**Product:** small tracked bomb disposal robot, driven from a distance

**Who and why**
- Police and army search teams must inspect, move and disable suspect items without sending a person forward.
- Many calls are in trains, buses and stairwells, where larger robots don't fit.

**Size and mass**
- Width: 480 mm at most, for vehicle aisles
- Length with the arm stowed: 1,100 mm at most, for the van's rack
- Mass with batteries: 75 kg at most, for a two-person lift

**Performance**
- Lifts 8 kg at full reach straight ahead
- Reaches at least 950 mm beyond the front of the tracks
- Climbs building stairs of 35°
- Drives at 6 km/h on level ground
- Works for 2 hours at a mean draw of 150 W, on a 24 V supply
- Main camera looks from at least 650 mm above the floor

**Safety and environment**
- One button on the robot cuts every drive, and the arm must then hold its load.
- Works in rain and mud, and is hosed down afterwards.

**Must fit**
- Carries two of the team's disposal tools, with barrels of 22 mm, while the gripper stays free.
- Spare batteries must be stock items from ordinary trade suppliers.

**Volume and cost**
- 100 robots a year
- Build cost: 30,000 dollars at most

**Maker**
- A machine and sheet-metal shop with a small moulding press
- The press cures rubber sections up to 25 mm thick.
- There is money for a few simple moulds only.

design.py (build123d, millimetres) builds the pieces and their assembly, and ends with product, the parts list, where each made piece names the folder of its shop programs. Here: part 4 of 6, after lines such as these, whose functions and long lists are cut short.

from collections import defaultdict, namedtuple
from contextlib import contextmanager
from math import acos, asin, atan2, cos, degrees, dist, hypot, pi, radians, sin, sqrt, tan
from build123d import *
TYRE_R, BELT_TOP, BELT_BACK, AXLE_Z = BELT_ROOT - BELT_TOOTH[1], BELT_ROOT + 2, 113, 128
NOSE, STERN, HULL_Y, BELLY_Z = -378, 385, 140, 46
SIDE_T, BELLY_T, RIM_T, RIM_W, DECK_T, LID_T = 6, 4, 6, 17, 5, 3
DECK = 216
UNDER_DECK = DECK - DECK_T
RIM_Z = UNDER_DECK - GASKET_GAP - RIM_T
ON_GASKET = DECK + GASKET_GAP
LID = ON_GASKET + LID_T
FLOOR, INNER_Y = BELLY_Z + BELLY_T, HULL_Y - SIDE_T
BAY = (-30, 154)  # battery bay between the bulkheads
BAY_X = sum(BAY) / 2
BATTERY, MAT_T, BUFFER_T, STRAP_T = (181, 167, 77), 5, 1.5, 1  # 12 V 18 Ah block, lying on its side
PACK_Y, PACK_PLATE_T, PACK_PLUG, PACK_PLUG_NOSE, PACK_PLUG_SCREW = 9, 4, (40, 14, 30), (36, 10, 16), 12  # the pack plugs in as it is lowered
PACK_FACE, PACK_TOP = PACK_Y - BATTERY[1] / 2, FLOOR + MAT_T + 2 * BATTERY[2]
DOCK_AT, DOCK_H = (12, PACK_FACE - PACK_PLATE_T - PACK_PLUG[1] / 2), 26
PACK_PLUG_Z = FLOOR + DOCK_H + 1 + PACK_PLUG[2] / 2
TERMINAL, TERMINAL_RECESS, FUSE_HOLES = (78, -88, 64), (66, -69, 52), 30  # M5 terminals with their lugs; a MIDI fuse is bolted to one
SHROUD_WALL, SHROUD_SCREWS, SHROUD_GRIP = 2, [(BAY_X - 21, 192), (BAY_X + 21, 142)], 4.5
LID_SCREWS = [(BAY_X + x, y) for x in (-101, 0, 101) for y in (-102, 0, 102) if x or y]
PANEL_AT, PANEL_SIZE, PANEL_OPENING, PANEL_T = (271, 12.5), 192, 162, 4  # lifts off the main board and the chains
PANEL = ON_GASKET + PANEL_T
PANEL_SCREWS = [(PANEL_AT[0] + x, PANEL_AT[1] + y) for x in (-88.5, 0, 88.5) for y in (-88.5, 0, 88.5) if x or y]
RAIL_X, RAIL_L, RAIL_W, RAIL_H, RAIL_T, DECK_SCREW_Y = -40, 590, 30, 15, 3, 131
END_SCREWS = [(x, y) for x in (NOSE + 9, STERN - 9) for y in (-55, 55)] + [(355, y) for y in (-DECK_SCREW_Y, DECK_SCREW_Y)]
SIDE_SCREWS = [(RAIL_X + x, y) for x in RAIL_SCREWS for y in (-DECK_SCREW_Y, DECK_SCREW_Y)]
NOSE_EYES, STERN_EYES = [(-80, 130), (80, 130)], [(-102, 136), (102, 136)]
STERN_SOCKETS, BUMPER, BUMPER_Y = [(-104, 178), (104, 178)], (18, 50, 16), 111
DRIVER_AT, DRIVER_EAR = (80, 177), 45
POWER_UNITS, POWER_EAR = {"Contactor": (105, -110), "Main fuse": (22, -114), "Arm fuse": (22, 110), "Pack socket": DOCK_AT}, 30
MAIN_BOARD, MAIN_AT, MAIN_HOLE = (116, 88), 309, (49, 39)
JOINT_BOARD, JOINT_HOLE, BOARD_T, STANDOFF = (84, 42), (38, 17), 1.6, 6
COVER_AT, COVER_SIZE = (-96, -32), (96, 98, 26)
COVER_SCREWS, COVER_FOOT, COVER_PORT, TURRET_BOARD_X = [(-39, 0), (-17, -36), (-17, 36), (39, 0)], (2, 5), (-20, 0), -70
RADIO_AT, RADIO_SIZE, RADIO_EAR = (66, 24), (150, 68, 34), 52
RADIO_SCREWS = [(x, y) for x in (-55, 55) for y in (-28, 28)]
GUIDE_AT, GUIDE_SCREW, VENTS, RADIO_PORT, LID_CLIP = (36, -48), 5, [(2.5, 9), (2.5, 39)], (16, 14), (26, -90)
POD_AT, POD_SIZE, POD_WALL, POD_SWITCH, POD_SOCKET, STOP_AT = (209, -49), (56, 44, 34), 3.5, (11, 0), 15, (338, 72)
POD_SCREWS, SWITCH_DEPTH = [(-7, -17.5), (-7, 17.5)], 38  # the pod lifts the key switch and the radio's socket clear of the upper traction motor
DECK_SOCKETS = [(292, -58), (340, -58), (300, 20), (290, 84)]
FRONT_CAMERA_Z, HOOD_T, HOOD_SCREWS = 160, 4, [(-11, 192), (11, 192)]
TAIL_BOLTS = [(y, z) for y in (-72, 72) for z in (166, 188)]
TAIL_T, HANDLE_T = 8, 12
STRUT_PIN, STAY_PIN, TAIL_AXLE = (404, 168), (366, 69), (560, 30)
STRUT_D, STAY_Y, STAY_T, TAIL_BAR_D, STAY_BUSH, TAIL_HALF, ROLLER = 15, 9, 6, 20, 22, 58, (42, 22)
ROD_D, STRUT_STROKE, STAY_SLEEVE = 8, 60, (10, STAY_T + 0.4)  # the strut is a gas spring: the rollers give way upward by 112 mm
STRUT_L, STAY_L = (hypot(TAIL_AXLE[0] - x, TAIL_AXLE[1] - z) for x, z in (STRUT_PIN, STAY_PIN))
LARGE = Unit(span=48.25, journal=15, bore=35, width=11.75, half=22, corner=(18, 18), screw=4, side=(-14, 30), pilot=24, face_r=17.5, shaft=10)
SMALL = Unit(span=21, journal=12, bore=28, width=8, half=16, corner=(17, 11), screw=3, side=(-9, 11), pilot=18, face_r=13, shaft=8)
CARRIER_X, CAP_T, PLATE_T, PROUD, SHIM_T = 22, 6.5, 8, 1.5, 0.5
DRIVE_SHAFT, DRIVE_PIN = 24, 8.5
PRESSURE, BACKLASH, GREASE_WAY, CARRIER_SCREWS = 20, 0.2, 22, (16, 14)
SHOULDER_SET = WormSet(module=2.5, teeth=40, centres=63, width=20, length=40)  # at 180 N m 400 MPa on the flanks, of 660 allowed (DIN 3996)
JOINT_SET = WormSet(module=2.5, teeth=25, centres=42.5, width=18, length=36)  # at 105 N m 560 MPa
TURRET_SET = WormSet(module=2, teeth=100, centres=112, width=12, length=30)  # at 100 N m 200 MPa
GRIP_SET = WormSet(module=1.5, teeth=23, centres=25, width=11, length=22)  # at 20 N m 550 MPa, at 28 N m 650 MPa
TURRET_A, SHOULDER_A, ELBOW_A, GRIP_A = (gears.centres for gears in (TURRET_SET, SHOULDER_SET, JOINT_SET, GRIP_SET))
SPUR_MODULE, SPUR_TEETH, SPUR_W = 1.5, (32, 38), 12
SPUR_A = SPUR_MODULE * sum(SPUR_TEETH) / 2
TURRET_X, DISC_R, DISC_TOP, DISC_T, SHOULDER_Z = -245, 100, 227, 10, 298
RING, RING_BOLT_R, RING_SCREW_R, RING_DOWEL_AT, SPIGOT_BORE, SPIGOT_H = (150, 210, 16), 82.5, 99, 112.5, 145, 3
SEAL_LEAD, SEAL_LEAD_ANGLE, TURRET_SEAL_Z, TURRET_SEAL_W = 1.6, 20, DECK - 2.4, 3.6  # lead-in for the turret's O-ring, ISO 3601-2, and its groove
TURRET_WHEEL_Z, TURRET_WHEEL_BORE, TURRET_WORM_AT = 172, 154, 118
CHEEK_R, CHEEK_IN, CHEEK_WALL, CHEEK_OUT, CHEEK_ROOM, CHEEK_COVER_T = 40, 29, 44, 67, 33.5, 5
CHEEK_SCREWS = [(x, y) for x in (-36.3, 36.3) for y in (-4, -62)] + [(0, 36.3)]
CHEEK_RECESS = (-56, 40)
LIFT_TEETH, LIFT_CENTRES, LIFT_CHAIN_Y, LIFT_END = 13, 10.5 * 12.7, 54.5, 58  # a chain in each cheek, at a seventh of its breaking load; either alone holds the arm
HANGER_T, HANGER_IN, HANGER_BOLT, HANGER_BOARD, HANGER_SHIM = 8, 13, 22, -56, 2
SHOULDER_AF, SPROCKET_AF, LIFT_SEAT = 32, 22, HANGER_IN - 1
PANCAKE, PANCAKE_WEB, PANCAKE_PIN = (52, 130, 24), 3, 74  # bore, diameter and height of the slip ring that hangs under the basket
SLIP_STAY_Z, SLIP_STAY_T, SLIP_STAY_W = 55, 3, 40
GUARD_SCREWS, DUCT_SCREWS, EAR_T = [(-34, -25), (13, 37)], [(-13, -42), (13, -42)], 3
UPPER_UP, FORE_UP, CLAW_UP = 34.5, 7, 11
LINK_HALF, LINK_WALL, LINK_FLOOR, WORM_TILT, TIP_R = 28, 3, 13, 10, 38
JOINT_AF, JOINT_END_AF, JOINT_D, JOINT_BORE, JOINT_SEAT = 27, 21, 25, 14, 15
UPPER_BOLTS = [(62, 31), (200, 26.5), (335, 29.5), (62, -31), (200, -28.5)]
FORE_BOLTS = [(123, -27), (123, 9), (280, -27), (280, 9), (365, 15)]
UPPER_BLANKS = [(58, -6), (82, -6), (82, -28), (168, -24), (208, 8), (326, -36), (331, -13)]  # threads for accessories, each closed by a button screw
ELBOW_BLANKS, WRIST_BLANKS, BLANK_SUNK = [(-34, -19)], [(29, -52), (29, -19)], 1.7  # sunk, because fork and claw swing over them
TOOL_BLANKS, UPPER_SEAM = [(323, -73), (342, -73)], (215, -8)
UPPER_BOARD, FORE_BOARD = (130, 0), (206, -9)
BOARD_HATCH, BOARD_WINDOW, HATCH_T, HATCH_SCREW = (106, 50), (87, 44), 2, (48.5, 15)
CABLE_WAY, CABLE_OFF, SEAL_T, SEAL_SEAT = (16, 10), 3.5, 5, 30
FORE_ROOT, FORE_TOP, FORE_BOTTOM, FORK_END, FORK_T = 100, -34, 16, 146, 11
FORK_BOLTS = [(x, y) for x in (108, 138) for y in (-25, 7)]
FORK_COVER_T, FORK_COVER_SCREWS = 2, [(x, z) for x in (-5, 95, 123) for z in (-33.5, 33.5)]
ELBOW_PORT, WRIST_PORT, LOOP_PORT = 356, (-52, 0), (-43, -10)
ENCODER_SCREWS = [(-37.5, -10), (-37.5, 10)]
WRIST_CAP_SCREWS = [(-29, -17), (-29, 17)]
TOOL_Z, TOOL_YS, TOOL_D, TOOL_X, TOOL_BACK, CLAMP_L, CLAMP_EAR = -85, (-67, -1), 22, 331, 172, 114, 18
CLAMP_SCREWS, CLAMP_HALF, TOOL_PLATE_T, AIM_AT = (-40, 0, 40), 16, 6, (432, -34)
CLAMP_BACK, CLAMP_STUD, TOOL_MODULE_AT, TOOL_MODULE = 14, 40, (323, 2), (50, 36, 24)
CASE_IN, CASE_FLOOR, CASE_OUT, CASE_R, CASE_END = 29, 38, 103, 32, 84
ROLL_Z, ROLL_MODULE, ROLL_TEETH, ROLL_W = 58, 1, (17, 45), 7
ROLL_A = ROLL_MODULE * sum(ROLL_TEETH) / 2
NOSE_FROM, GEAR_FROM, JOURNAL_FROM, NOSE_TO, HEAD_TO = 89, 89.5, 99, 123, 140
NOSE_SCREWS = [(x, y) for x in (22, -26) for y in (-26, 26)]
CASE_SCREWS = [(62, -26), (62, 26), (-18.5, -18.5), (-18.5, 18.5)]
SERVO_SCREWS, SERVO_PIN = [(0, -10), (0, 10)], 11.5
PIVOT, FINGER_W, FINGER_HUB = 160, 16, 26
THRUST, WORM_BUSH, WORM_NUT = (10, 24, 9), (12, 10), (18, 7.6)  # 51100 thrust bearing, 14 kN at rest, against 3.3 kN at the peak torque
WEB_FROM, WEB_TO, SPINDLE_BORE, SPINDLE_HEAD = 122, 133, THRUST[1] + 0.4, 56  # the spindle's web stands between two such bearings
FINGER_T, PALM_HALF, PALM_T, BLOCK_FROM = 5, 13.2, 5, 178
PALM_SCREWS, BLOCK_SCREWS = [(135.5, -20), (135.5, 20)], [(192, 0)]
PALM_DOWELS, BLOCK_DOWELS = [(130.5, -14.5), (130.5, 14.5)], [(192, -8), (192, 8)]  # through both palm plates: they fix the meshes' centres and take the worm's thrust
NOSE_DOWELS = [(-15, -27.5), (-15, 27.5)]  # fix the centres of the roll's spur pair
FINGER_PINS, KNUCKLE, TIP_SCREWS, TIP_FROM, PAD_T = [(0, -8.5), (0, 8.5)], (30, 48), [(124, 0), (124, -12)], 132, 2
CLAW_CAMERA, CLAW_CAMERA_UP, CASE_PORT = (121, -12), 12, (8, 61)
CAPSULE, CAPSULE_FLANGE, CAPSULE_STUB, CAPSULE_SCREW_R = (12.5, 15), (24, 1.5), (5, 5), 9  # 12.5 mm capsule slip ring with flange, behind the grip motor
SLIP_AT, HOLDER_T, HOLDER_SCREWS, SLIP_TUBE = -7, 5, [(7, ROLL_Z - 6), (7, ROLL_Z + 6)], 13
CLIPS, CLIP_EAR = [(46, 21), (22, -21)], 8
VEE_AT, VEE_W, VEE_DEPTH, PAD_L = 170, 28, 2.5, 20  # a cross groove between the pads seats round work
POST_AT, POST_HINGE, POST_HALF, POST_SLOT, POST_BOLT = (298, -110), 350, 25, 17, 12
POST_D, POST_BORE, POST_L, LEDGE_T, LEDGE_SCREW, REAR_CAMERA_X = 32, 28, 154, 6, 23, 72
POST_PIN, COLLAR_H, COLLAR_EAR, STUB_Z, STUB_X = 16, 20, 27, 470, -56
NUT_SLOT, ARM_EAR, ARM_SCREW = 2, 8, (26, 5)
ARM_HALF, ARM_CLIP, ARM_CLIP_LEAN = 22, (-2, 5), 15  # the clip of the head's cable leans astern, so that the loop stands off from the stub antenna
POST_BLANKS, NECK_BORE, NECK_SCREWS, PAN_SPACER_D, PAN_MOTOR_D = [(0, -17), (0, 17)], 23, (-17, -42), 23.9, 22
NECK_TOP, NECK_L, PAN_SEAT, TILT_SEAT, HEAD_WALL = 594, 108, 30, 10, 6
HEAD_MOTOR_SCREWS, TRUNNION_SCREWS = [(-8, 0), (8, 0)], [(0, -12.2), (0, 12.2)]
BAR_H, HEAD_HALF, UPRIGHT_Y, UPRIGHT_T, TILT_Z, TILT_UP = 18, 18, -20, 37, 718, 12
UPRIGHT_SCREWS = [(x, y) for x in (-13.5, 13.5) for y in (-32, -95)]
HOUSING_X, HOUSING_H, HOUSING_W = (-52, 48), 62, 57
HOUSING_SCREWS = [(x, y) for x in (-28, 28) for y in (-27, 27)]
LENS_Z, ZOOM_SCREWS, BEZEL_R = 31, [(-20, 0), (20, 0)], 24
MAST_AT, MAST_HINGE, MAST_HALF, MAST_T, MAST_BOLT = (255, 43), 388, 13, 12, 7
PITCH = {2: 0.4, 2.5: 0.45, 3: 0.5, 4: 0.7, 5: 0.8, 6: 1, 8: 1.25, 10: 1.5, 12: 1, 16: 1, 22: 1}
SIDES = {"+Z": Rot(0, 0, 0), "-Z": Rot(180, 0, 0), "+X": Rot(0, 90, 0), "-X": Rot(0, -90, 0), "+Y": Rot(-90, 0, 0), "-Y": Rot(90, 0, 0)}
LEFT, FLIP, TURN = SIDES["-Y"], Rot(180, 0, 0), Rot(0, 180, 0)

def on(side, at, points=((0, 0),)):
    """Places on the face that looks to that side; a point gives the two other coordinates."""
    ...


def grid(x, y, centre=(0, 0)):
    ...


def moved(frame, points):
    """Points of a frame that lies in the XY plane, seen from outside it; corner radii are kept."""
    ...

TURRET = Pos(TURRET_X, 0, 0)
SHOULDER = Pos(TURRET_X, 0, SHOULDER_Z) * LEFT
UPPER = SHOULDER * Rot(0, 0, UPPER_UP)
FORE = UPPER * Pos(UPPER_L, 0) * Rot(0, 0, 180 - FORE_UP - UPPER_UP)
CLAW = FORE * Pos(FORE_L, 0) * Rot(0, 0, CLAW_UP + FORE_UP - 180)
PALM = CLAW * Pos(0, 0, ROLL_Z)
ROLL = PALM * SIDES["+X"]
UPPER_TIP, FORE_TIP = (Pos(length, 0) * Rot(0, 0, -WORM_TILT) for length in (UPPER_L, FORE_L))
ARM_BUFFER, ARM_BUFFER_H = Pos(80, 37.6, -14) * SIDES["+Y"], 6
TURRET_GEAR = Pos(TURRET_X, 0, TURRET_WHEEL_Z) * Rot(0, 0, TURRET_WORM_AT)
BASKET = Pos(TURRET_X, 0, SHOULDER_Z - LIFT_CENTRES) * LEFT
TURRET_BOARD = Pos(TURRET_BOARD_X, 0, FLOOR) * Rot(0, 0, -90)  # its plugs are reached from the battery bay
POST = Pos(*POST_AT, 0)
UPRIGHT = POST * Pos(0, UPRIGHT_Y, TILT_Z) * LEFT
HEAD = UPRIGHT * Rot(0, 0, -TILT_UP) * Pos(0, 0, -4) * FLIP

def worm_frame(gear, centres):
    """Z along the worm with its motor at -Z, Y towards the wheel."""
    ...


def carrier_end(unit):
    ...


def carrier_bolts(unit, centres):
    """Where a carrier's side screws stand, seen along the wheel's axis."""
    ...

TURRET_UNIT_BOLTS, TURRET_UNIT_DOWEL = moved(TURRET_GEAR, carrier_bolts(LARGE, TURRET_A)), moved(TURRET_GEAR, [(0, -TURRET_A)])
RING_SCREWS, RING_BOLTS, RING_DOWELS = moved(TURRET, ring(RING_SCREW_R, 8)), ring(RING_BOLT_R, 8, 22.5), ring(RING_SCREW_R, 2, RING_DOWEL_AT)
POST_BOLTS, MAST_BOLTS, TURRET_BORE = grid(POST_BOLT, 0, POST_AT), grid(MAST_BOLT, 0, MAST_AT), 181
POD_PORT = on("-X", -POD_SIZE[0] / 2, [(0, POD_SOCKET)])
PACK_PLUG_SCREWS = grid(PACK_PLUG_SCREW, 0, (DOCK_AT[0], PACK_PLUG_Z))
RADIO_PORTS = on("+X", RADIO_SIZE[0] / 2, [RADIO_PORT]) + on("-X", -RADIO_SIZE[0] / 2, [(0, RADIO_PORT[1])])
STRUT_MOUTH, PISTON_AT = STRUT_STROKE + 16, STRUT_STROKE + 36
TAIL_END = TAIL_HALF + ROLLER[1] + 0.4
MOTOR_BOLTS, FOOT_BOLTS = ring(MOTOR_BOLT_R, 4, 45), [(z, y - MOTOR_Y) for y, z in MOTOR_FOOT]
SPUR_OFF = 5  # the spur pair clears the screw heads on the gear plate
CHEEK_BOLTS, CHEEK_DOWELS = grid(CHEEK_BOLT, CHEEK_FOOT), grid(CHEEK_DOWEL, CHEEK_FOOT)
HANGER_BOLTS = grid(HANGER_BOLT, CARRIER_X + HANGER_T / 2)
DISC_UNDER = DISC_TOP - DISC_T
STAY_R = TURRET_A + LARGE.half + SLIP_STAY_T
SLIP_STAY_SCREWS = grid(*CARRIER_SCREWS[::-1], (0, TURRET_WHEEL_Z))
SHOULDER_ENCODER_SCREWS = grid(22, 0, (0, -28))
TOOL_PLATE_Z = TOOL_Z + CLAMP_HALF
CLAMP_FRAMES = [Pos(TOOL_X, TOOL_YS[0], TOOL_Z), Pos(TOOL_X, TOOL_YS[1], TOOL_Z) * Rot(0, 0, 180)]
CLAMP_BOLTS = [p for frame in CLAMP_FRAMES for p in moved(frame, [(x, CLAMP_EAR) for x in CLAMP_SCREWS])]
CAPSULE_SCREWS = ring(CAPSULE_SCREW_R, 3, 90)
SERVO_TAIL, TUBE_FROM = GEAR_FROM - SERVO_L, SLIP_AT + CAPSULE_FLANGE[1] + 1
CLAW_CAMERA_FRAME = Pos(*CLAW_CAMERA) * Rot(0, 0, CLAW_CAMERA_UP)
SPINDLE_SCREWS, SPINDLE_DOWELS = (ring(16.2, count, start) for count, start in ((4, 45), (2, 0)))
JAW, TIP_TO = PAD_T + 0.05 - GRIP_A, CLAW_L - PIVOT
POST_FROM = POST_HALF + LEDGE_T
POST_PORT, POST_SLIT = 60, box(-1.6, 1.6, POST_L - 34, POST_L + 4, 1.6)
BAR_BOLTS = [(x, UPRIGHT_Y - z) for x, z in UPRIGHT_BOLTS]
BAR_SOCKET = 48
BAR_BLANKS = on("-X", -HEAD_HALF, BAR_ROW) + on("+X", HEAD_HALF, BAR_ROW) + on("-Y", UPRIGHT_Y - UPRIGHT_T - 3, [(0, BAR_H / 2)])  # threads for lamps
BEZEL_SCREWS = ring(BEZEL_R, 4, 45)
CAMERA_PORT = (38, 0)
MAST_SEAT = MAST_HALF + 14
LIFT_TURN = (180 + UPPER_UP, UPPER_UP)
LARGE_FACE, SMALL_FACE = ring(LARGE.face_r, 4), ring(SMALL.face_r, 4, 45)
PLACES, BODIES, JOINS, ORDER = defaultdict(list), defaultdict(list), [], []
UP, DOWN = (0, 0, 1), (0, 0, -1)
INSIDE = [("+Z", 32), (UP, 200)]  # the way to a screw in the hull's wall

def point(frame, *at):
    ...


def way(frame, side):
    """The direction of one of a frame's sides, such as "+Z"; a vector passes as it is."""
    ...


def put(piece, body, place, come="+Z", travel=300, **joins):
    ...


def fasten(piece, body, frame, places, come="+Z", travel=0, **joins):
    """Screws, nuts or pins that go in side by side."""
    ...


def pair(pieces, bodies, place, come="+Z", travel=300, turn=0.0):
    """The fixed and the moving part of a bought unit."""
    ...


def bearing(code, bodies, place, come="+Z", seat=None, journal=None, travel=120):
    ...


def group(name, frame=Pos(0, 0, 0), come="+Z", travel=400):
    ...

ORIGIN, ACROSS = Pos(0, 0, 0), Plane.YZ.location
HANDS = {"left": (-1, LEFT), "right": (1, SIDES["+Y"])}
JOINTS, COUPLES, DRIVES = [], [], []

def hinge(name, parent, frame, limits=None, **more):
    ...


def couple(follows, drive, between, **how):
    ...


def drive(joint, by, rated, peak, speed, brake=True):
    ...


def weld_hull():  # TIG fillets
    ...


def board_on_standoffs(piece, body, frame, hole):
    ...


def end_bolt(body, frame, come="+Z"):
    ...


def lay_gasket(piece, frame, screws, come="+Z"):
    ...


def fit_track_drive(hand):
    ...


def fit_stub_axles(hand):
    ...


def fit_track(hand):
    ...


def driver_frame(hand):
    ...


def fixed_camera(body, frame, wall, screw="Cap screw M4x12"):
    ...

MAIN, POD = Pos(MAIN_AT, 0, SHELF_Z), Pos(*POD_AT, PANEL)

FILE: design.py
def fit_hull_electrics():
    for piece, at in POWER_UNITS.items():
        put(piece, "hull", frame := Pos(*at, FLOOR), [("+Y" if at[1] < 0 else "-Y", 70), ("+Z", 200)])
        fasten("Cap screw M4x8", "hull", frame, on("+Z", 4, grid(POWER_EAR, 0)))
    for hand in HANDS:
        put("Traction driver", "hull", frame := driver_frame(hand), [("+Z", 14), (UP, 100)])
        fasten("Cap screw M4x10", "hull", frame, on("+Z", 4, grid(DRIVER_EAR, 0)), INSIDE)
    board_on_standoffs("Main board", "hull", MAIN, MAIN_HOLE)
    board_on_standoffs("Joint board", "hull", TURRET_BOARD, JOINT_HOLE)
    put("Nose camera", "hull", on("-X", NOSE, [(0, FRONT_CAMERA_Z)])[0], travel=30)
    put("Camera hood", "hull", Pos(NOSE, 0, 0), "-X")
    fasten("Button screw M4x10", "hull", ORIGIN, on("-X", NOSE - HOOD_T, HOOD_SCREWS))
    fasten("Capped socket", "hull", ORIGIN, on("+X", STERN + TAIL_T, STERN_SOCKETS), travel=30)
    for out, back, x, s, eyes in (("-X", "+X", NOSE, 1, NOSE_EYES), ("+X", "-X", STERN, -1, STERN_EYES)):
        fasten("Tow eye", "hull", ORIGIN, [at * Rot(0, 0, 90 * (s < 0)) for at in on(out, x, eyes)], travel=30)
        fasten("Nut M8", "hull", ORIGIN, on(back, x + s * BELLY_T, eyes))


def tail_angle(a, b, opposite):
    return degrees(acos((a**2 + b**2 - opposite**2) / (2 * a * b)))


def fit_tail():
    put("Tail plate", "hull", ORIGIN, "+X")
    towards = lambda pin: Pos(TAIL_AXLE[0], 0, TAIL_AXLE[1]) * LEFT * Rot(0, 0, degrees(atan2(pin[1] - TAIL_AXLE[1], pin[0] - TAIL_AXLE[0])))
    frame, outside = towards(STRUT_PIN), STAY_Y + STAY_SLEEVE[1]
    strut = frame * SIDES["+X"] * Rot(0, 0, 90)
    with group("tail", ORIGIN, "+X"):
        put("Tail axle", "tail rod", frame)
        with group("gas spring with nut", strut):
            pair(("Tail strut", "Tail rod"), ("tail strut", "tail rod"), strut)
            put("Nut M8", "tail rod", strut * Pos(0, 0, TAIL_BAR_D / 2 - 2), "-Z", 30)
        with group("stay with bush", stay := towards(STAY_PIN) * Pos(0, 0, 0.2 - outside), "-Z"):
            put("Tail stay", "tail", stay)
            put("Stay bush", "tail", stay, "opened")
        fasten("Stay sleeve", "hull", ORIGIN, on("+Y", STAY_Y, [STAY_PIN]))
        for hand, end in (("left", frame), ("right", frame * FLIP)):
            put("Tail roller", f"{hand} tail roller", end * Pos(0, 0, TAIL_HALF + 0.2))
            put("Washer 6.4x18x1.6", "tail rod", end * Pos(0, 0, TAIL_END))
            fasten("Button screw M6x12", "tail rod", end, on("+Z", TAIL_END + 1.6))
            hinge(f"{hand} tail roller", "tail rod", end)
    fasten("Cap screw M6x40", "hull", ORIGIN, on("-Y", -STRUT_D / 2 - 8.2, [STRUT_PIN]))
    fasten("Lock nut M6", "hull", ORIGIN, on("+Y", STRUT_D / 2 + 8.2, [STRUT_PIN]))
    fasten("Washer 6.4x18x1.6", "hull", ORIGIN, on("+Y", outside, [STAY_PIN]), travel=20)
    fasten("Cap screw M6x25", "hull", ORIGIN, on("+Y", outside + 1.6, [STAY_PIN]))
    fasten("Lock nut M6", "hull", ORIGIN, on("-Y", STAY_Y - STAY_T, [STAY_PIN]))
    put("Handle", "hull", Pos(STERN + TAIL_T, 0, 0) * ACROSS)
    fasten("Button screw M6x35", "hull", ORIGIN, on("+X", STERN + TAIL_T + HANDLE_T, TAIL_BOLTS))
    fasten("Lock nut M6", "hull", ORIGIN, on("-X", STERN - BELLY_T, TAIL_BOLTS))
    base, short = dist(STRUT_PIN, STAY_PIN), STRUT_L - STRUT_STROKE
    hinge("tail", "hull", on("-Y", outside, [STAY_PIN])[0], [0, round(tail_angle(base, STAY_L, STRUT_L) - tail_angle(base, STAY_L, short), 2)])
    hinge("tail strut", "hull", on("-Y", 0, [STRUT_PIN])[0])
    JOINTS.append({"name": "tail rod", "type": "slide", "on": "tail strut", "moves": "tail rod", "at": point(strut, 0, 0, STRUT_MOUTH), "axis": way(strut, "+Z"), "range": [0, STRUT_STROKE]})


def in_mesh(gear, wheel, teeth):
    """How far a worm is turned to mesh with a wheel that stands in its own frame."""
    x, y, _ = point(gear.inverse() * wheel, 1000, 0, 0)
    return -(degrees(atan2(y, x)) + 90) * teeth % 360


def worm_in_carrier(unit, piece, frame, bodies, turn):
    """Carrier, worm, both bearings and the cap; gives the worm's name."""
    size, code = ("Large", "30202") if unit is LARGE else ("Small", "7001")
    put(f"{size} carrier", bodies[0], frame)
    with group(f"{bodies[1]} with bearings", frame):
        screw = put(piece, bodies[1], frame * Rot(0, 0, turn))
        for end in (frame, frame * FLIP):
            bearing(code, bodies, end * Pos(0, 0, unit.span), journal=screw)
    put(f"Shim {25 if unit is LARGE else 20}x{unit.bore}x{SHIM_T}", bodies[0], frame * Pos(0, 0, carrier_end(unit) + PROUD))
    put(f"{size} worm cap", bodies[0], frame * Pos(0, 0, carrier_end(unit)))
    fasten("Button screw M4x12" if unit is LARGE else "Flat screw M3x14", bodies[0], frame, on("+Z", carrier_end(unit) + CAP_T, grid(*unit.corner)))
    return screw


def worm_unit(unit, frame, bodies, pieces, turn):
    """The same, with its gearmotor in line; gives the worm and the motor's two parts."""
    large, seat = unit is LARGE, frame * Pos(0, 0, -carrier_end(unit))
    screw = worm_in_carrier(unit, "Large worm" if large else "Small worm", frame, bodies, turn)
    with group(f"{bodies[1]} motor", frame, "-Z"):
        put("Large motor plate" if large else "Small motor plate", bodies[0], seat)
        motor = pair(pieces, bodies, seat * Pos(0, 0, -PLATE_T), "-Z", turn=turn)
        fasten(f"Cap screw M{unit.screw}x8", bodies[0], seat, on("+Z", -PROUD - unit.screw - 0.2, LARGE_FACE if large else SMALL_FACE))
    fasten(f"Cap screw M{unit.screw}x16", bodies[0], seat, on("-Z", -PLATE_T, grid(*unit.corner)))
    return screw, motor


def link_board(link, at):
    return link * Pos(*at, LINK_FLOOR) * FLIP


def build_link(name, body, link, tip, bolts, board, port, joint, spindle, rating):
    """Closes a link's two shells round the drive of the joint at its tip."""
    gear, rotor = link * tip, f"{joint} worm"
    right = put(f"{name} right", body, link)
    put("Cable seal", body, link * port, (0, -1, 0))
    rings = [bearing("6905", (body, joint), gear * Pos(0, 0, -JOINT_SEAT - 9), seat=right)]
    hexed = FORE if joint == "elbow" else CLAW
    with group(f"{joint} drive", gear):
        axle = put(spindle, joint, hexed)
        wheel = put("Joint wheel", joint, hexed, press=axle)
        put("Encoder ring", joint, gear * Pos(0, 0, JOINT_SET.width / 2), glue=wheel)
        with group(f"{joint} unit", gear, "-Y"):
            screw, motor = worm_unit(SMALL, worm_frame(gear, ELBOW_A), (body, rotor), ("Joint motor", "Joint output"), in_mesh(gear, hexed, JOINT_SET.teeth))
    with group(f"{name} lid", link):
        left = put(f"{name} left", body, link)
        rings.append(bearing("6905", (body, joint), gear * Pos(0, 0, JOINT_SEAT), "-Z", seat=left))
        put("Encoder head", body, gear * Pos(0, 0, LINK_FLOOR), "-Z")
        fasten("Cap screw M3x8", body, gear, on("-Z", LINK_FLOOR - 2, ENCODER_SCREWS))
    fasten("Cap screw M5x30", body, link, on("+Z", LINK_HALF - 7, bolts))
    for side, shell in ((gear, left), (gear * TURN, right)):
        fasten("Dowel 6x12", body, side, on("+Z", LINK_HALF - 12, [(0, -ELBOW_A)]), press=shell)
        fasten("Flat screw M5x14", body, side, on("+Z", LINK_HALF, carrier_bolts(SMALL, ELBOW_A)))
        put("Lip seal 25x35x4", body, side * Pos(0, 0, LINK_HALF - 4), press=shell)
    put("Joint board", body, link_board(link, board))
    fasten("Cap screw M3x8", body, link_board(link, board), on("+Z", BOARD_T, grid(*JOINT_HOLE)), travel=100)
    put("Board hatch", body, link * Pos(*board, -LINK_HALF), "-Z")
    fasten("Flat screw M3x8", body, link, on("-Z", -LINK_HALF, grid(*HATCH_SCREW, board)))
    hinge(rotor, body, worm_frame(gear, ELBOW_A))
    couple(rotor, joint, [screw, wheel], ratio=-JOINT_SET.teeth)
    drive(joint, motor, *rating, 18)  # 90 W at 7,700 rpm, 103:1 head, 25:1 worm; the wrist's current is limited
    return axle


LEFT_HANGER, RIGHT_CHEEK = BASKET * Pos(0, 0, CARRIER_X + HANGER_T), SHOULDER * TURN
SHOULDER_BOARD = LEFT_HANGER * Pos(0, HANGER_BOARD)


def lift_sprockets(body, frame, turn, axle):
    return [put("Lift sprocket", body, frame * Rot(0, 0, 90 + turn) * side * Pos(0, 0, LIFT_CHAIN_Y), press=axle) for side in (ORIGIN, FLIP)]


def build_turret():
    turret = put("Turret disc", "turret", TURRET)
    put("O ring 175x3", "turret", TURRET * Pos(0, 0, TURRET_SEAL_Z), "opened")  # stretched into its groove
    for turn in (0, 180):
        put("Hanger shim", "turret", TURRET * Rot(0, 0, turn) * Pos(0, CARRIER_X + HANGER_T / 2, DISC_UNDER - HANGER_SHIM), DOWN)
    lifted = BASKET * Rot(0, 0, UPPER_UP)
    with group("basket", TURRET, DOWN):
        axle = put("Lift shaft", "lift shaft", lifted)
        wheel = put("Shoulder wheel", "lift shaft", lifted, press=axle)
        for side in (BASKET, BASKET * TURN):
            put("Shim 30x37x1", "lift shaft", side * Pos(0, 0, LIFT_SEAT))
            outer, _ = bearing("6006", ("turret", "lift shaft"), side * Pos(0, 0, HANGER_IN), journal=axle)
            put("Hanger", "turret", side, press=outer)
        JOINS.append([pair(("Shoulder encoder", "Shoulder encoder hub"), ("turret", "lift shaft"), LEFT_HANGER)[1], axle, "glue"])
        fasten("Cap screw M3x8", "turret", LEFT_HANGER, on("+Z", 2, SHOULDER_ENCODER_SCREWS))
        lower = lift_sprockets("lift shaft", BASKET, LIFT_TURN[0], axle)
        for side in (BASKET, BASKET * TURN):
            end_bolt("lift shaft", side * Pos(0, 0, LIFT_END + 0.3))
    fasten("Flat screw M4x20", "turret", TURRET, on("+Z", DISC_TOP, HANGER_BOLTS))
    fasten("Dowel 5x16", "turret", TURRET, on("+Z", DISC_TOP - 9, CHEEK_DOWELS), press=turret)
    with group("upper arm with cheeks", TURRET):
        build_link("Upper arm", "shoulder", UPPER, UPPER_TIP, UPPER_BOLTS, UPPER_BOARD, Pos(ELBOW_PORT, SEAL_SEAT) * SIDES["+Y"], "elbow", "Elbow shaft", (105, 140))
        fasten("Button screw M3x5", "shoulder", UPPER, on("+Z", LINK_HALF, UPPER_BLANKS))
        fasten("Button screw M3x4", "shoulder", UPPER * UPPER_TIP, on("+Z", LINK_HALF - BLANK_SUNK, ELBOW_BLANKS))
        put("Arm buffer", "shoulder", seat := UPPER * ARM_BUFFER)
        fasten("Button screw M3x10", "shoulder", seat, on("+Z", ARM_BUFFER_H))
        axle = put("Shoulder shaft", "shoulder", UPPER, glue=["Upper arm left-1", "Upper arm right-1"])
        for hand, side in (("left", SHOULDER), ("right", RIGHT_CHEEK)):
            put("Shim 30x37x1", "shoulder", side * Pos(0, 0, LINK_HALF))
            outer, _ = bearing("6006", ("turret", "shoulder"), side * Pos(0, 0, CHEEK_IN), journal=axle)
            with group(f"{hand} cheek", side):
                JOINS.append([put("Cheek", "turret", side), outer, "press"])
                put("O ring 63x3", "turret", side * Pos(0, 0, CHEEK_IN + 0.3), "-Z")
                fasten("Button screw M4x8", "turret", side, on("-X", 2 - CHEEK_R, [(CHEEK_RECESS[0] + 10, CHEEK_RECESS[1])]))
        upper = lift_sprockets("shoulder", SHOULDER, LIFT_TURN[1], axle)
    fasten("Cap screw M5x20", "turret", TURRET, on("-Z", DISC_UNDER, CHEEK_BOLTS), travel=200)
    put("Harness guard", "turret", BASKET, [("-X", 20), ("+Z", 10.2), ("-X", 20), (DOWN, 200)])
    fasten("Cap screw M3x8", "turret", LEFT_HANGER, on("+Z", EAR_T, GUARD_SCREWS))
    put("Harness duct", "turret", SHOULDER)
    fasten("Cap screw M3x8", "turret", SHOULDER, on("+Z", CHEEK_WALL + EAR_T, DUCT_SCREWS))
    hinge("lift shaft", "turret", BASKET)
    for s, *sprockets in zip((1, -1), lower, upper):
        couple("lift shaft", "shoulder", sprockets, belt=put("Lift chain", "turret", BASKET * Pos(0, 0, s * LIFT_CHAIN_Y) * Rot(0, 0, 90), "opened"))
    for side in (SHOULDER, RIGHT_CHEEK):
        put("Cheek cover", "turret", side * Pos(0, 0, CHEEK_OUT))
        fasten("Button screw M3x10", "turret", side, on("+Z", CHEEK_OUT + CHEEK_COVER_T - 2.2, CHEEK_SCREWS))
    return wheel


def fit_shoulder_drive(wheel):
    """From below, once the basket hangs through the slewing ring."""
    frame, turn = worm_frame(BASKET, SHOULDER_A), in_mesh(BASKET, BASKET * Rot(0, 0, UPPER_UP), SHOULDER_SET.teeth)
    pinion_turn = (turn * SPUR_TEETH[1] - 180) / SPUR_TEETH[0] - 180
    seat = frame * Pos(0, 0, -carrier_end(LARGE))
    with group("shoulder unit", TURRET, DOWN):
        screw = worm_in_carrier(LARGE, "Shoulder worm", frame, ("turret", "shoulder worm"), turn)
        put("Gear plate", "turret", seat, "-Z")
        fasten("Cap screw M4x16", "turret", seat, on("-Z", -PLATE_T, grid(*LARGE.corner)))
    for side in (BASKET, BASKET * TURN):
        fasten("Dowel 6x12", "turret", side, on("+Z", CARRIER_X + HANGER_T - 12, [(0, -SHOULDER_A)]), press="Large carrier-1")
        fasten("Flat screw M5x16", "turret", side, on("+Z", CARRIER_X + HANGER_T, carrier_bolts(LARGE, SHOULDER_A)))
    motor = pair(("Shoulder motor", "Shoulder output"), ("turret", "shoulder motor"), face := seat * Pos(SPUR_A, 0) * FLIP, "-Z", turn=pinion_turn)
    fasten("Cap screw M4x16", "turret", face, on("+Z", PLATE_T, LARGE_FACE))
    pinion = put("Shoulder pinion", "shoulder motor", face * Pos(0, 0, PLATE_T + SPUR_OFF) * Rot(0, 0, pinion_turn), glue=motor[1])  # retaining compound; the pin drives
    with group("shoulder gear with pin", seat, "-Z"):
        gear = put("Shoulder gear", "shoulder worm", stub := seat * Pos(0, 0, -PLATE_T) * Rot(0, 0, turn), press=screw)
        fasten("Dowel 3x14", "shoulder worm", stub, on("+X", -7, [(0, DRIVE_PIN)]), press=gear)
    board_on_standoffs("Joint board", "turret", SHOULDER_BOARD, JOINT_HOLE)
    hinge("shoulder worm", "turret", frame)
    hinge("shoulder motor", "turret", face * FLIP)
    couple("shoulder worm", "lift shaft", [screw, wheel], ratio=-SHOULDER_SET.teeth)
    couple("shoulder motor", "shoulder worm", [pinion, gear], ratio=-SPUR_TEETH[1] / SPUR_TEETH[0])
    drive("shoulder", motor, 180, 260, 14)  # 150 W at 6,000 rpm, 53:1 head, 38:32 spur pair, 40:1 worm


SLIP_RING = TURRET * Pos(0, 0, SHOULDER_Z - LIFT_CENTRES - SHOULDER_A - LARGE.half)


def fit_slip_ring():
    """On the bench, in full view: ring and stay go into the hull with the deck."""
    turn = TURRET_WORM_AT - 90
    stator, _ = pair(("Turret slip stator", "Turret slip rotor"), ("hull", "turret"), SLIP_RING * Rot(0, 0, turn), DOWN, turn=-turn)
    fasten("Cap screw M4x8", "turret", SLIP_RING, on("-Z", -PANCAKE_WEB, grid(*CARRIER_SCREWS[::-1])), travel=60)
    with group("stay with grommet", frame := TURRET * Rot(0, 0, turn), DOWN):
        stay = put("Slip stay", "hull", frame)
        put("Grommet 9x4x3", "hull", frame * Pos(PANCAKE_PIN, 0, SLIP_STAY_Z + SLIP_STAY_T), travel=20, press=[stay, stator])
    fasten("Cap screw M4x8", "hull", frame, on("+X", STAY_R, SLIP_STAY_SCREWS))

def fit_deck():
    lay_gasket("Deck gasket", Pos(0, 0, RIM_Z + RIM_T), SIDE_SCREWS + END_SCREWS)
    with group("deck with turret"):
        put("Deck", "hull", Pos(0, 0, UNDER_DECK))
        with group("slewing ring with dowels", TURRET, "-Z"):  # the slot's ends are filled with sealant
            outer, _ = pair(("Slewing outer", "Slewing inner"), ("hull", "turret"), TURRET * Pos(0, 0, UNDER_DECK - RING[2]))
            fasten("Dowel 5x16", "hull", TURRET, on("+Z", DECK - 16, RING_DOWELS), press=outer)
        fasten("Flat screw M5x16", "hull", ORIGIN, on("+Z", DECK, RING_SCREWS))
        lay_gasket("Cover gasket", Pos(*COVER_AT, DECK), COVER_SCREWS)
        put("Drive cover", "hull", cover := Pos(*COVER_AT, ON_GASKET))
        fasten("Cap screw M4x25", "hull", cover, on("+Z", COVER_SIZE[2] - 7, COVER_SCREWS))
        with group("turret with upper arm", TURRET):
            lift_wheel = build_turret()
        put("Turret spacer", "turret", TURRET, DOWN)
        wheel = put("Turret wheel", "turret", TURRET * Pos(0, 0, TURRET_WHEEL_Z), DOWN)
        fasten("Cap screw M6x45", "turret", TURRET, on("-Z", TURRET_WHEEL_Z + 2, RING_BOLTS), travel=200)
        fit_shoulder_drive(lift_wheel)
        frame = worm_frame(TURRET_GEAR, TURRET_A)
        put("Unit spacer", "hull", TURRET_GEAR * Pos(0, LARGE.side[0] - TURRET_A, CARRIER_X), "-Y", 30)
        with group("turret unit", TURRET_GEAR, [("-Y", 40), (DOWN, 200)]):
            screw, motor = worm_unit(LARGE, frame, ("hull", "turret worm"), ("Turret motor", "Turret output"), in_mesh(TURRET_GEAR, TURRET, TURRET_SET.teeth))
        fasten("Dowel 6x28", "hull", ORIGIN, on("+Z", DECK - 28, TURRET_UNIT_DOWEL), press="Large carrier-2")
        fasten("Flat screw M5x30", "hull", ORIGIN, on("+Z", DECK, TURRET_UNIT_BOLTS))
        fit_slip_ring()
        put("Post bracket", "hull", POST * Pos(0, 0, POST_HINGE))
        fasten("Flat screw M5x16", "hull", ORIGIN, on("-Z", UNDER_DECK, POST_BOLTS))
    hinge("turret worm", "hull", frame)
    couple("turret worm", "turret", [screw, wheel], ratio=-TURRET_SET.teeth)
    drive("turret", motor, 50, 100, 16.5, brake=False)  # 50 W at 5,800 rpm, 21:1 head, 100:1 worm
    for turn in (0, 180):
        put("Deck rail", "hull", Pos(RAIL_X, 0, DECK) * Rot(0, 0, turn) * Pos(0, HULL_Y - RAIL_W / 2))
    fasten("Button screw M5x16", "hull", ORIGIN, on("+Z", DECK + RAIL_T, SIDE_SCREWS))
    fasten("Button screw M5x12", "hull", ORIGIN, on("+Z", DECK, END_SCREWS))
    fasten("Stern bumper", "hull", ORIGIN, on("+Z", DECK, grid(0, BUMPER_Y, (STERN + 1 - BUMPER[0] / 2, 0))), glue="Deck-1")
    lay_gasket("Panel gasket", Pos(0, 0, DECK), PANEL_SCREWS)
    with group("panel with switches"):
        put("Switch panel", "hull", Pos(0, 0, ON_GASKET))
        put("Antenna stand", "hull", Pos(*MAST_AT, MAST_HINGE) * LEFT, UP)
        fasten("Flat screw M5x14", "hull", ORIGIN, on("-Z", ON_GASKET, MAST_BOLTS))
        fasten("Socket", "hull", ORIGIN, on("+Z", PANEL, DECK_SOCKETS), travel=30)
        put("Switch pod", "hull", POD)
        fasten("Flat screw M4x12", "hull", POD, on("-Z", -PANEL_T, POD_SCREWS))
        fasten("Radio socket", "hull", POD, POD_PORT, travel=30)
        put("Key switch", "hull", POD * Pos(*POD_SWITCH, POD_SIZE[2]))
        put("Stop button", "hull", Pos(*STOP_AT, PANEL))
    fasten("Button screw M4x10", "hull", ORIGIN, on("+Z", PANEL, PANEL_SCREWS))


AIM_CAMERA, TOOL_CONTROL = FORE * Pos(*AIM_AT, TOOL_PLATE_Z) * FLIP, FORE * Pos(*TOOL_MODULE_AT, TOOL_PLATE_Z + TOOL_PLATE_T)


def fit_forearm():
    put("Fork left", "elbow", FORE, glue="Elbow shaft-1")
    with group("forearm", FORE, "-Z"):
        build_link("Forearm", "elbow", FORE, FORE_TIP, FORE_BOLTS, FORE_BOARD, Pos(FORE_ROOT + 8, FORE_BOARD[1]) * SIDES["-X"], "wrist", "Wrist shaft", (45, 70))
        fasten("Grommet 16x14x3", "elbow", cap := FORE * FORE_TIP * Pos(0, 0, -LINK_HALF), on("-Z", 0, [WRIST_PORT]))
        put("Wrist cap", "elbow", cap, "-Z")
        fasten("Wrist gland", "elbow", cap, on("-Y", -22, [LOOP_PORT]), press="Wrist cap-1")
        fasten("Cap screw M3x20", "elbow", cap, on("-Z", -14, WRIST_CAP_SCREWS))
    put("Fork right", "elbow", FORE, "-Z", glue="Elbow shaft-1")
    for side, s in (("+Z", 1), ("-Z", -1)):
        fasten("Cap screw M6x16", "elbow", FORE, on(side, s * (LINK_HALF + FORK_T - 6), FORK_BOLTS))
    put("Fork cover", "elbow", top := FORE * on("-Y", FORE_TOP)[0])
    fasten("Button screw M3x8", "elbow", top, on("+Z", FORK_COVER_T, FORK_COVER_SCREWS))
    fasten("Button screw M3x4", "elbow", FORE * FORE_TIP, on("+Z", LINK_HALF - BLANK_SUNK, WRIST_BLANKS))
    fasten("Tool spacer", "elbow", FORE, on("-Z", -LINK_HALF, FORE_BOLTS[2:]), travel=100)
    with group("tool plate with module", FORE, "-Z"):
        put("Tool plate", "elbow", FORE * Pos(0, 0, TOOL_PLATE_Z))
        put("Tool module", "elbow", TOOL_CONTROL)
        fasten("Cap screw M4x8", "elbow", TOOL_CONTROL, on("+Z", 3, grid(POWER_EAR, 0)))
        fasten("Button screw M3x5", "elbow", FORE, on("+Z", TOOL_PLATE_Z + TOOL_PLATE_T, TOOL_BLANKS))
    fasten("Flat screw M5x55", "elbow", FORE, on("-Z", TOOL_PLATE_Z, FORE_BOLTS[2:]))
    fixed_camera("elbow", AIM_CAMERA, TOOL_PLATE_T)
    for k, frame in enumerate(CLAMP_FRAMES):
        with group(f"tool {k + 1}", FORE, "-Z"):
            clamp = put("Tool clamp", "elbow", FORE * frame)
            put("Disposal tool", "elbow", FORE * Pos(frame.position) * SIDES["+X"], "-Z", 400, clamp=clamp)
            fasten("Cap screw M4x8", "elbow", FORE * frame, on("-Y", -TOOL_D / 2 - 8, [(CLAMP_STUD, 0)]))
    fasten("Cap screw M4x35", "elbow", FORE, on("-Z", TOOL_Z - CLAMP_HALF + 3, CLAMP_BOLTS))


FINGERS = {"grip": PALM * Pos(PIVOT, GRIP_A), "lower finger": PALM * FLIP * Pos(PIVOT, GRIP_A)}
CLAW_EYE = CLAW * Pos(0, 0, CASE_OUT + 4) * CLAW_CAMERA_FRAME


def build_finger(body, frame):
    half = FINGER_W / 2
    wheel = put("Finger wheel", body, frame * Rot(0, 0, 180 * (body != "grip")))
    fasten("Dowel 8x36", body, frame, on("+Z", -18), press=wheel)
    fasten("Dowel 4x26", body, frame, on("+Z", -half - FINGER_T, FINGER_PINS), press=wheel)
    put("Finger plate", body, frame * Pos(0, 0, -half - FINGER_T), "-Z")
    tip = put("Fingertip", body, frame)
    fasten("Finger pad", body, frame, on("-Y", JAW, grid((VEE_W + PAD_L) / 2, 0, (VEE_AT, 0))), glue=tip)
    put("Finger spacer", body, frame * Pos(*KNUCKLE, -half))
    put("Finger plate", body, frame * Pos(0, 0, half))
    for side, s in (("+Z", 1), ("-Z", -1)):
        fasten("Button screw M4x12", body, frame, on(side, s * (half + FINGER_T), [KNUCKLE, *TIP_SCREWS]))
    return wheel


def build_hand():
    """The roll drive and the gripper, ready to go into the claw's case."""
    turn = in_mesh(FINGERS["grip"], FINGERS["grip"], GRIP_SET.teeth)
    put("Roll housing", "wrist", ROLL)
    with group("spindle with bearings", ROLL):
        spindle = put("Roll spindle", "claw roll", ROLL)
        put("Worm bush", "claw roll", ROLL * Pos(0, 0, (WEB_FROM + WEB_TO - WORM_BUSH[1]) / 2), press=spindle)
        pair(("Housing washer", "Shaft washer"), ("claw roll", "grip worm"), ROLL * Pos(0, 0, WEB_TO))
        screw = put("Grip worm", "grip worm", ROLL * Rot(0, 0, turn))
        pair(("Housing washer", "Shaft washer"), ("claw roll", "grip worm"), behind := ROLL * Pos(0, 0, WEB_FROM) * FLIP)
        put("Worm nut", "grip worm", behind * Pos(0, 0, THRUST[2]))  # set to take the play out of both bearings
        put("Roll retainer", "wrist", ROLL * Pos(0, 0, NOSE_TO), "-Z")
        bearing("6808", ("wrist", "claw roll"), ROLL * Pos(0, 0, NOSE_TO - 7), "-Z", journal=spindle)
        put("Roll spacer", "claw roll", ROLL * Pos(0, 0, JOURNAL_FROM + 7), "-Z")
        bearing("6808", ("wrist", "claw roll"), ROLL * Pos(0, 0, JOURNAL_FROM), "-Z", journal=spindle)
    with group("grip motor with gear", ROLL, "-Z"):
        gear = put("Roll gear", "claw roll", ROLL)
        fasten("Dowel 3x14", "claw roll", ROLL, on("+Z", JOURNAL_FROM - 8, SPINDLE_DOWELS), press=gear)
        grip_motor = pair(("Claw motor", "Claw output"), ("claw roll", "grip worm"), ROLL * Pos(0, 0, GEAR_FROM), "-Z", turn=turn)
        fasten("Flat screw M3x14", "claw roll", ROLL, on("+Z", JOURNAL_FROM, SERVO_SCREWS))
    fasten("Cap screw M3x16", "claw roll", ROLL, on("-Z", GEAR_FROM, SPINDLE_SCREWS))
    with group("roll motor with plate", ROLL, "-Z"):
        flange = put("Roll plate", "wrist", ROLL)
        fasten("Dowel 3x14", "wrist", ROLL, on("+Z", CASE_END, NOSE_DOWELS), press=flange)
        roll_motor = pair(("Roll motor", "Roll output"), ("wrist", "roll motor"), face := ROLL * Pos(-ROLL_A, 0, CASE_END), "-Z")
        fasten("Flat screw M3x10", "wrist", face, on("+Z", NOSE_FROM - CASE_END, SERVO_SCREWS))
        pinion = put("Roll pinion", "roll motor", ROLL * Pos(-ROLL_A, 0, GEAR_FROM), glue=roll_motor[1])  # retaining compound; the pin drives
    driver = put("Slip driver", "claw roll", ROLL, "-Z", glue=grip_motor[0])
    with group("capsule on its holder", ROLL, "-Z"):
        put("Slip holder", "wrist", CLAW)
        _, rotor = pair(("Claw slip stator", "Claw slip rotor"), ("wrist", "claw roll"), capsule := ROLL * Pos(0, 0, SLIP_AT))
        fasten("Cap screw M2x6", "wrist", capsule, on("+Z", CAPSULE_FLANGE[1], CAPSULE_SCREWS))
        put("Slip tube", "claw roll", ROLL * Pos(0, 0, TUBE_FROM), press=[rotor, driver])
    with group("block with bearing", ROLL):
        block = put("Palm block", "claw roll", ROLL)
        bearing("608", ("claw roll", "grip worm"), ROLL * Pos(0, 0, BLOCK_FROM), "-Z", seat=block)
    for holder, dowels in ((spindle, PALM_DOWELS), (block, BLOCK_DOWELS)):
        fasten("Dowel 4x36", "claw roll", PALM, on("+Z", -18, dowels), press=holder)
    wheels = []
    for body, frame in FINGERS.items():
        with group(f"{body} set", frame, "+Y", 100):
            wheels.append(build_finger(body, frame))
    for side in (PALM, PALM * FLIP):
        palm = put("Palm plate", "claw roll", side * Pos(0, 0, PALM_HALF))
        fasten("Bush", "claw roll", side, on("+Z", PALM_HALF, grid(0, GRIP_A, (PIVOT, 0))), travel=60, press=palm)
        fasten("Button screw M4x12", "claw roll", side, on("+Z", PALM_HALF + PALM_T, PALM_SCREWS + BLOCK_SCREWS), travel=60)
    hinge("claw roll", "wrist", ROLL, after={"wrist": 120})
    hinge("roll motor", "wrist", face)
    hinge("grip", "claw roll", FINGERS["grip"], [0, 35])
    hinge("lower finger", "claw roll", FINGERS["lower finger"], [0, 35])
    hinge("grip worm", "claw roll", ROLL)
    couple("roll motor", "claw roll", [pinion, gear], ratio=-ROLL_TEETH[1] / ROLL_TEETH[0])
    couple("grip worm", "grip", [screw, wheels[0]], ratio=-GRIP_SET.teeth)
    couple("lower finger", "grip worm", [wheels[1], screw], ratio=-1 / GRIP_SET.teeth)
    drive("claw roll", roll_motor, 10, 15, 60)  # 20 W, 236:1 head, 45:17 spur pair
    drive("grip", grip_motor, 20, 28, 6.8, brake=False)  # at each finger, 120 N on its pads, and 165 N at the peak, with which it closes: 20 W, 236:1 head, 3.3 N m on a worm between two 23-tooth wheels


def fit_claw():
    put("Claw case", "wrist", CLAW, glue="Wrist shaft-1")
    put("Shaft nut", "wrist", CLAW * Pos(0, 0, CASE_FLOOR))
    with group("hand", CLAW):
        build_hand()
    fasten("Cap screw M4x50", "wrist", ROLL, on("+Z", NOSE_TO + 2, NOSE_SCREWS))
    fasten("Button screw M3x8", "wrist", CLAW, on("-Y", -CASE_R, HOLDER_SCREWS))
    fasten("Grommet 9x5x3", "wrist", CLAW, on("+Y", CASE_R, [CASE_PORT]))
    with group("claw cover with camera", CLAW):
        put("Claw cover", "wrist", CLAW * Pos(0, 0, CASE_OUT))
        fixed_camera("wrist", CLAW_EYE, 4, "Flat screw M4x10")
    fasten("Flat screw M4x12", "wrist", CLAW, on("+Z", CASE_OUT + 4, CASE_SCREWS))
    for x, y in CLIPS:
        put("Cable clip", "wrist", CLAW * Pos(x, y, CASE_OUT + 4) * Rot(0, 0, 180 * (y < 0)))
    fasten("Button screw M3x5", "wrist", CLAW, on("+Z", CASE_OUT + 5, CLIPS))


POST_FOLD, MAST_FOLD = POST * Pos(0, 0, POST_HINGE), Pos(*MAST_AT, MAST_HINGE) * LEFT
REAR_CAMERA = POST_FOLD * Pos(REAR_CAMERA_X, 0, POST_FROM)
BAR = POST * Pos(0, 0, NECK_TOP + 1)
HEAD_CLIP = POST * Pos(0, 0, STUB_Z) * on("+Y", ARM_HALF, [ARM_CLIP])[0] * Rot(0, 0, ARM_CLIP_LEAN - 90)


def head_motor(pieces, bodies, frame, depth, turn=0):
    """Z of the frame points out of the bearings' face."""
    motor = pair(pieces, bodies, frame * Pos(0, 0, -depth - HEAD_WALL), "-Z", turn=turn)
    fasten("Cap screw M2x6", bodies[0], frame, on("+Z", -depth - HEAD_WALL / 2, HEAD_MOTOR_SCREWS), travel=50)
    return motor


def fit_trunnion(piece, bodies, place, seat, output, depth):
    """The bearings are pressed on by their inner rings, with an anvil behind the trunnion; they slide into their seat with it, in retaining compound."""
    trunnion = put(piece, bodies[1], place, "-Z", glue=output)
    fasten("Flat screw M2.5x8", bodies[1], place, on("-Z", 1, TRUNNION_SCREWS))
    rings = [bearing("6802", bodies, place * Pos(0, 0, -5), "-Z", journal=trunnion)]
    if depth == PAN_SEAT:
        put("Pan spacer", bodies[0], place * Pos(0, 0, 5 - depth), "-Z")
    rings.append(bearing("6802", bodies, place * Pos(0, 0, -depth), "-Z", journal=trunnion))
    JOINS.extend([outer, seat, "glue"] for outer, _ in rings)


def fit_post():
    put("Post knuckle", "post", POST_FOLD)
    fasten("Large knob", "hull", POST_FOLD, on("+Y", POST_HALF), travel=70)
    fasten("Lock nut M8", "hull", POST_FOLD, on("-Y", NUT_SLOT - POST_HALF))
    fasten("Button screw M3x5", "hull", POST_FOLD, on("-Y", -POST_HALF, POST_BLANKS))
    put("Camera ledge", "post", POST_FOLD * Pos(0, 0, POST_HALF))
    fasten("Button screw M5x16", "post", POST_FOLD, on("+Z", POST_FROM, [(LEDGE_SCREW, 0)]))
    fixed_camera("post", REAR_CAMERA, LEDGE_T)
    tube = put("Post tube", "post", foot := POST_FOLD * Pos(0, 0, POST_FROM))
    fasten("Button screw M5x40", "post", foot, on("-Y", -POST_D / 2, [(0, POST_PIN)]))
    fasten("Lock nut M5", "post", foot, on("+Y", POST_D / 2, [(0, POST_PIN)]))
    put("Antenna arm", "post", arm := POST * Pos(0, 0, STUB_Z), clamp=tube)
    fasten("Cap screw M4x16", "post", arm, on("-Y", -ARM_EAR, [ARM_SCREW]))
    put("Stub antenna", "post", arm * Pos(STUB_X, 0, 10))
    put("Cable clip", "post", HEAD_CLIP, travel=20)
    fasten("Cap screw M3x6", "post", HEAD_CLIP, on("+Z", 1))
    put("Post collar", "post", collar := foot * Pos(0, 0, POST_L - COLLAR_H), clamp=tube)
    fasten("Small knob", "post", collar, on("-Y", -10, [(COLLAR_EAR + 2, COLLAR_H / 2)]), travel=40)
    fasten("Grommet 9x4x3", "post", foot, on("+Y", POST_D / 2, [(0, POST_PORT)]))
    top = POST * Pos(0, 0, NECK_TOP)
    with group("neck"):
        neck = put("Pan neck", "post", top, clamp=tube)
        pan_motor = head_motor(("Pan motor", "Pan output"), ("post", "pan"), top, PAN_SEAT)
    with group("head"):
        put("Head bar", "pan", BAR)
        fit_trunnion("Pan trunnion", ("post", "pan"), top, neck, pan_motor[1], PAN_SEAT)
        for place in BAR_BLANKS:
            put("Button screw M3x5", "pan", BAR * place, travel=10)
        put("Socket", "pan", BAR * Pos(0, BAR_SOCKET, BAR_H))
        upright = put("Head upright", "pan", UPRIGHT, UP)
        fasten("Cap screw M4x20", "pan", BAR, on("-Z", 6, BAR_BOLTS))
        tilt_motor = head_motor(("Tilt motor", "Tilt output"), ("pan", "tilt"), UPRIGHT * TURN, TILT_SEAT, TILT_UP)
        put("Upright cover", "pan", UPRIGHT * Pos(0, 0, UPRIGHT_T))
        fasten("Button screw M3x8", "pan", UPRIGHT, on("+Z", UPRIGHT_T + 3, UPRIGHT_SCREWS))
        with group("camera", HEAD):
            put("Camera housing", "tilt", HEAD)
            fit_trunnion("Tilt trunnion", ("pan", "tilt"), HEAD * Pos(0, 0, -4), upright, tilt_motor[1], TILT_SEAT)
            put("Zoom camera", "tilt", HEAD)
            put("Camera cover", "tilt", HEAD * Pos(0, 0, HOUSING_W))
            fasten("Button screw M3x8", "tilt", HEAD, on("+Z", HOUSING_W + 3, HOUSING_SCREWS + ZOOM_SCREWS))
            fasten("Grommet 9x3x3", "tilt", HEAD, on("+Z", HOUSING_W + 3, [CAMERA_PORT]))
            bezel = put("Lens bezel", "tilt", lens := HEAD * Pos(HOUSING_X[0], 0, LENS_Z) * SIDES["-X"])
            fasten("Cap screw M3x20", "tilt", lens, on("+Z", 14.5, BEZEL_SCREWS))
            put("Window", "tilt", lens * Pos(0, 0, 12), glue=bezel)
    for z, d in zip(NECK_SCREWS, (PAN_SPACER_D, PAN_MOTOR_D)):  # they steady spacer and motor
        fasten("Set screw M3x3", "post", top, on("-X", -d / 2 - 3, [(0, z)]))
    put("Antenna knuckle", "antenna", MAST_FOLD, "-Z")
    fasten("Small knob", "antenna", MAST_FOLD, on("+Z", MAST_T / 2), travel=40)
    put("Main antenna", "antenna", MAST_FOLD * on("+Y", MAST_SEAT, [(0, -12)])[0])
    hinge("post", "hull", POST_FOLD * LEFT, [0, 90], holds_by=["Post bracket-1", "Post knuckle-1"])
    hinge("antenna", "hull", MAST_FOLD, [0, 90], holds_by=["Antenna stand-1", "Antenna knuckle-1"])
    hinge("pan", "post", top, [-180, 180])
    hinge("tilt", "pan", HEAD, [-45 - TILT_UP, 90 - TILT_UP])
    drive("pan", pan_motor, 2, 3, 45, brake=False)
    drive("tilt", tilt_motor, 2, 3, 30, brake=False)


def fit_batteries():
    fasten("Battery mat", "hull", ORIGIN, on("+Z", FLOOR, grid(60, 0, (BAY_X, 0))), travel=200, glue="Belly-1")
    for x, turn, wall in ((BAY[0], 0, "Front bulkhead-1"), (BAY[1], 180, "Motor bulkhead-1")):
        fasten("Battery buffer", "hull", Pos(x, 0, AXLE_Z) * Rot(0, 0, turn) * ACROSS, on("+Z", 0, grid(67, 0)), INSIDE, glue=wall)
    with group("battery pack", ORIGIN, [(UP, 194), ("+X", 25), (UP, 11), ("-Y", 320)]):
        blocks = [put("Battery", "hull", Pos(BAY_X, PACK_Y, FLOOR + MAT_T + k * BATTERY[2])) for k in range(2)]
        with group("pack plug on its plate", ORIGIN, "-Y"):
            put("Pack plate", "hull", face := Pos(0, PACK_FACE) * LEFT, glue=blocks)
            put("Pack plug", "hull", Pos(*DOCK_AT, PACK_PLUG_Z), "-Y")
            fasten("Flat screw M3x10", "hull", face, on("-Z", 0, PACK_PLUG_SCREWS))
        put("Battery strap", "hull", Pos(BAY_X, PACK_Y - PACK_PLATE_T / 2, FLOOR + MAT_T + BATTERY[2]), "wound", tie=blocks)  # drawn tight and closed on itself
        *bare, fused = [(BAY_X + s * TERMINAL[0], FLOOR + MAT_T + TERMINAL[2] + k * BATTERY[2]) for k in (0, 1) for s in (-1, 1)]
        proud = -TERMINAL[1] - BATTERY[1] / 2
        put("Pack fuse", "hull", face * Pos(*fused, proud))
        fasten("Button screw M5x12", "hull", face, on("+Z", proud, bare) + on("+Z", proud + 1, [fused]))
        put("Pack shroud", "hull", face)
        fasten("Cap screw M3x8", "hull", face, on("+Z", PACK_PLATE_T + SHROUD_GRIP, SHROUD_SCREWS), travel=30)
    lay_gasket("Lid gasket", Pos(0, 0, DECK), LID_SCREWS, under_arm := [(UP, 60), ("-Y", 340)])
    with group("lid", ORIGIN, under_arm):
        lid = put("Battery lid", "hull", Pos(0, 0, ON_GASKET))
        fasten("Vent", "hull", ORIGIN, on("+Z", LID, VENTS))
        put("Radio", "hull", radio := Pos(*RADIO_AT, LID))
        fasten("Cap screw M3x6", "hull", radio, on("+Z", 3, grid(RADIO_EAR, 0)))
        put("Radio cover", "hull", radio)
        for port in RADIO_PORTS:
            put("Grommet 14x7x2.5", "hull", radio * port, travel=20)
        put("Cable clip", "hull", Pos(*LID_CLIP, LID))
        fasten("Button screw M3x5", "hull", ORIGIN, on("+Z", LID + 1, [LID_CLIP]))
        put("Tether guide", "hull", Pos(*GUIDE_AT, LID))
        fasten("Flat screw M3x10", "hull", ORIGIN, on("-Z", ON_GASKET, moved(radio, RADIO_SCREWS) + grid(GUIDE_SCREW, 0, GUIDE_AT)))
        fasten("Battery pad", "hull", ORIGIN, on("-Z", ON_GASKET, grid(33, 0, (BAY_X, PACK_Y))), glue=lid)
    fasten("Button screw M4x10", "hull", ORIGIN, on("+Z", LID, LID_SCREWS), under_arm)
    fasten("Radio plug", "hull", POD, POD_PORT, travel=20)  # comes off with the lid


def assemble():
    # Screws with no lock nut are set in medium threadlocker, which also seals their threads; what is bolted through hull, deck or lids is bedded in sealant.
    # The arm's shells and hatches, the cheeks, and the covers of claw and camera head are closed on flange sealant; worms and chains run in grease.
    # The shafts' hexagons are pressed into wheels and sprockets, and set in retaining compound in arm, fork and claw case, so that they have no play.
    hinge("turret", "hull", TURRET, [-180, 180])
    hinge("shoulder", "turret", SHOULDER, [-22, 158])  # within these ranges the controller keeps the arm off hull and post, limits its reach as for 8 kg, and stops it when the hull begins to tilt
    hinge("elbow", "shoulder", FORE, [-170, 10])
    hinge("wrist", "elbow", CLAW, [0, 300])
    weld_hull()
    fit_tail()
    for hand in HANDS:
        fit_stub_axles(hand)
        fit_track_drive(hand)
    fit_hull_electrics()
    for hand in HANDS:
        fit_track(hand)
    fit_deck()
    fit_batteries()
    fit_forearm()
    fit_claw()
    fit_post()


# ======================================================================== the list of pieces
BLACK, ANODISED, COATED, BRIGHT = "#17181a paint", "#17181a anodised", "#1b1c1e paint", "stainless steel"
MADE = [
    ("aluminium 5052-H32", COATED, "Belly, Hull side, Front bulkhead, Motor bulkhead, Battery guide, Shelf, Stay lug, Hull rim"),
    ("aluminium 6061-T6", ANODISED, "Deck, Switch panel, Switch pod, Battery lid, Drive cover, Radio cover, Tether guide, Camera hood, Tail plate, Handle, Tail stay, Idler hub, Drive hub, Axle housing, "
     "Seal cap, Jack lug, Skid bracket, Turret disc, Cheek, Cheek cover, Upper arm left, Upper arm right, Forearm left, Forearm right, Board hatch, Wrist cap, Tool plate, Tool spacer, "
     "Fork cover, Tool clamp, Claw case, Claw cover, Roll plate, Roll housing, Roll retainer, Palm block, Post bracket, Post knuckle, Camera ledge, Post tube, Post collar, Antenna arm, "
     "Pan neck, Head bar, Head upright, Upright cover, Camera housing, Camera cover, Lens bezel, Antenna stand, Antenna knuckle"),
    ("aluminium 6061-T6", "aluminium", "Axle spacer, Motor bracket, Motor shim, Large carrier, Small carrier, Turret spacer, Unit spacer, Hanger, Hanger shim, Pack plate, Roll spacer, Pan spacer, "
     "Slip holder"),
    ("aluminium 7075-T6", "aluminium", "Nut plate, Large worm cap, Small worm cap, Large motor plate, Small motor plate, Gear plate"),
    ("aluminium 6063-T6", "aluminium", "Deck rail"),
    ("aluminium 7075-T6", ANODISED, "Fork left, Fork right, Roll spindle, Palm plate, Finger plate, Tail axle, Horn strap"),
    ("aluminium 7075-T6", "#e0b030 anodised", "Fingertip"),
    ("stainless steel 303", BRIGHT, "Pan trunnion, Tilt trunnion"),
    ("alloy steel 42CrMo4", "zinc steel", "Stub axle, Drive axle, Seal collar"),
    ("alloy steel 42CrMo4", "steel", "Shoulder shaft, Lift shaft, Elbow shaft, Wrist shaft, Shoulder pinion, Shoulder gear, Roll gear, Roll pinion"),
    ("PA6-GF30", "#161618 plastic", "Wheel half, Guide horn"),
    ("HDPE", "#2a2b2e plastic", "Skid"),
    ("acetal (POM)", "#dedbd2 plastic", "Tail roller"),
    ("rubber NR", "black rubber", "Track, Finger pad"),
    ("rubber EPDM", "black rubber", "Battery mat, Cable seal"),
    ("aluminium 6061-T6", "#59636b anodised", "Drive tyre"),
    ("rubber PU", "#59636b plastic", "Idler tyre"),  # polyether urethane, 95 Shore A
    ("foam", "#1d1e20 plastic", "Deck gasket, Lid gasket, Panel gasket, Cover gasket, Battery buffer, Battery pad"),  # closed-cell EPDM
    ("FR4", "#1c6b3a plastic", "Main board, Joint board"),
    ("aluminium 5052-H32", "aluminium", "Slip stay"),
    ("PA12", "#2a2b2e plastic", "Harness guard, Harness duct, Pack shroud, Slip driver"),
]


def thread(m, start, end, male=False, pitch=None):
    return {"male": male, "d": m, "pitch": pitch or PITCH[m], "from": list(start), "to": list(end)}


def stud(m, length):
    return [thread(m, (0, 0, 0), (0, 0, -length), True)]


def tappings(m, points, z, depth):
    return [thread(m, (*p, z), (*p, z - depth)) for p in points]


DARK = "#1d1e20 plastic"
UNITS = [  # what is bought, then each of its parts: piece, grams, finish, threads
    ("brushless motor 24 V 500 W with 14:1 planetary head, spring brake and Hall encoder", ("Traction motor", 2900, BLACK, tappings(5, MOTOR_BOLTS, 0, 11)), ("Traction output", 60, "steel")),
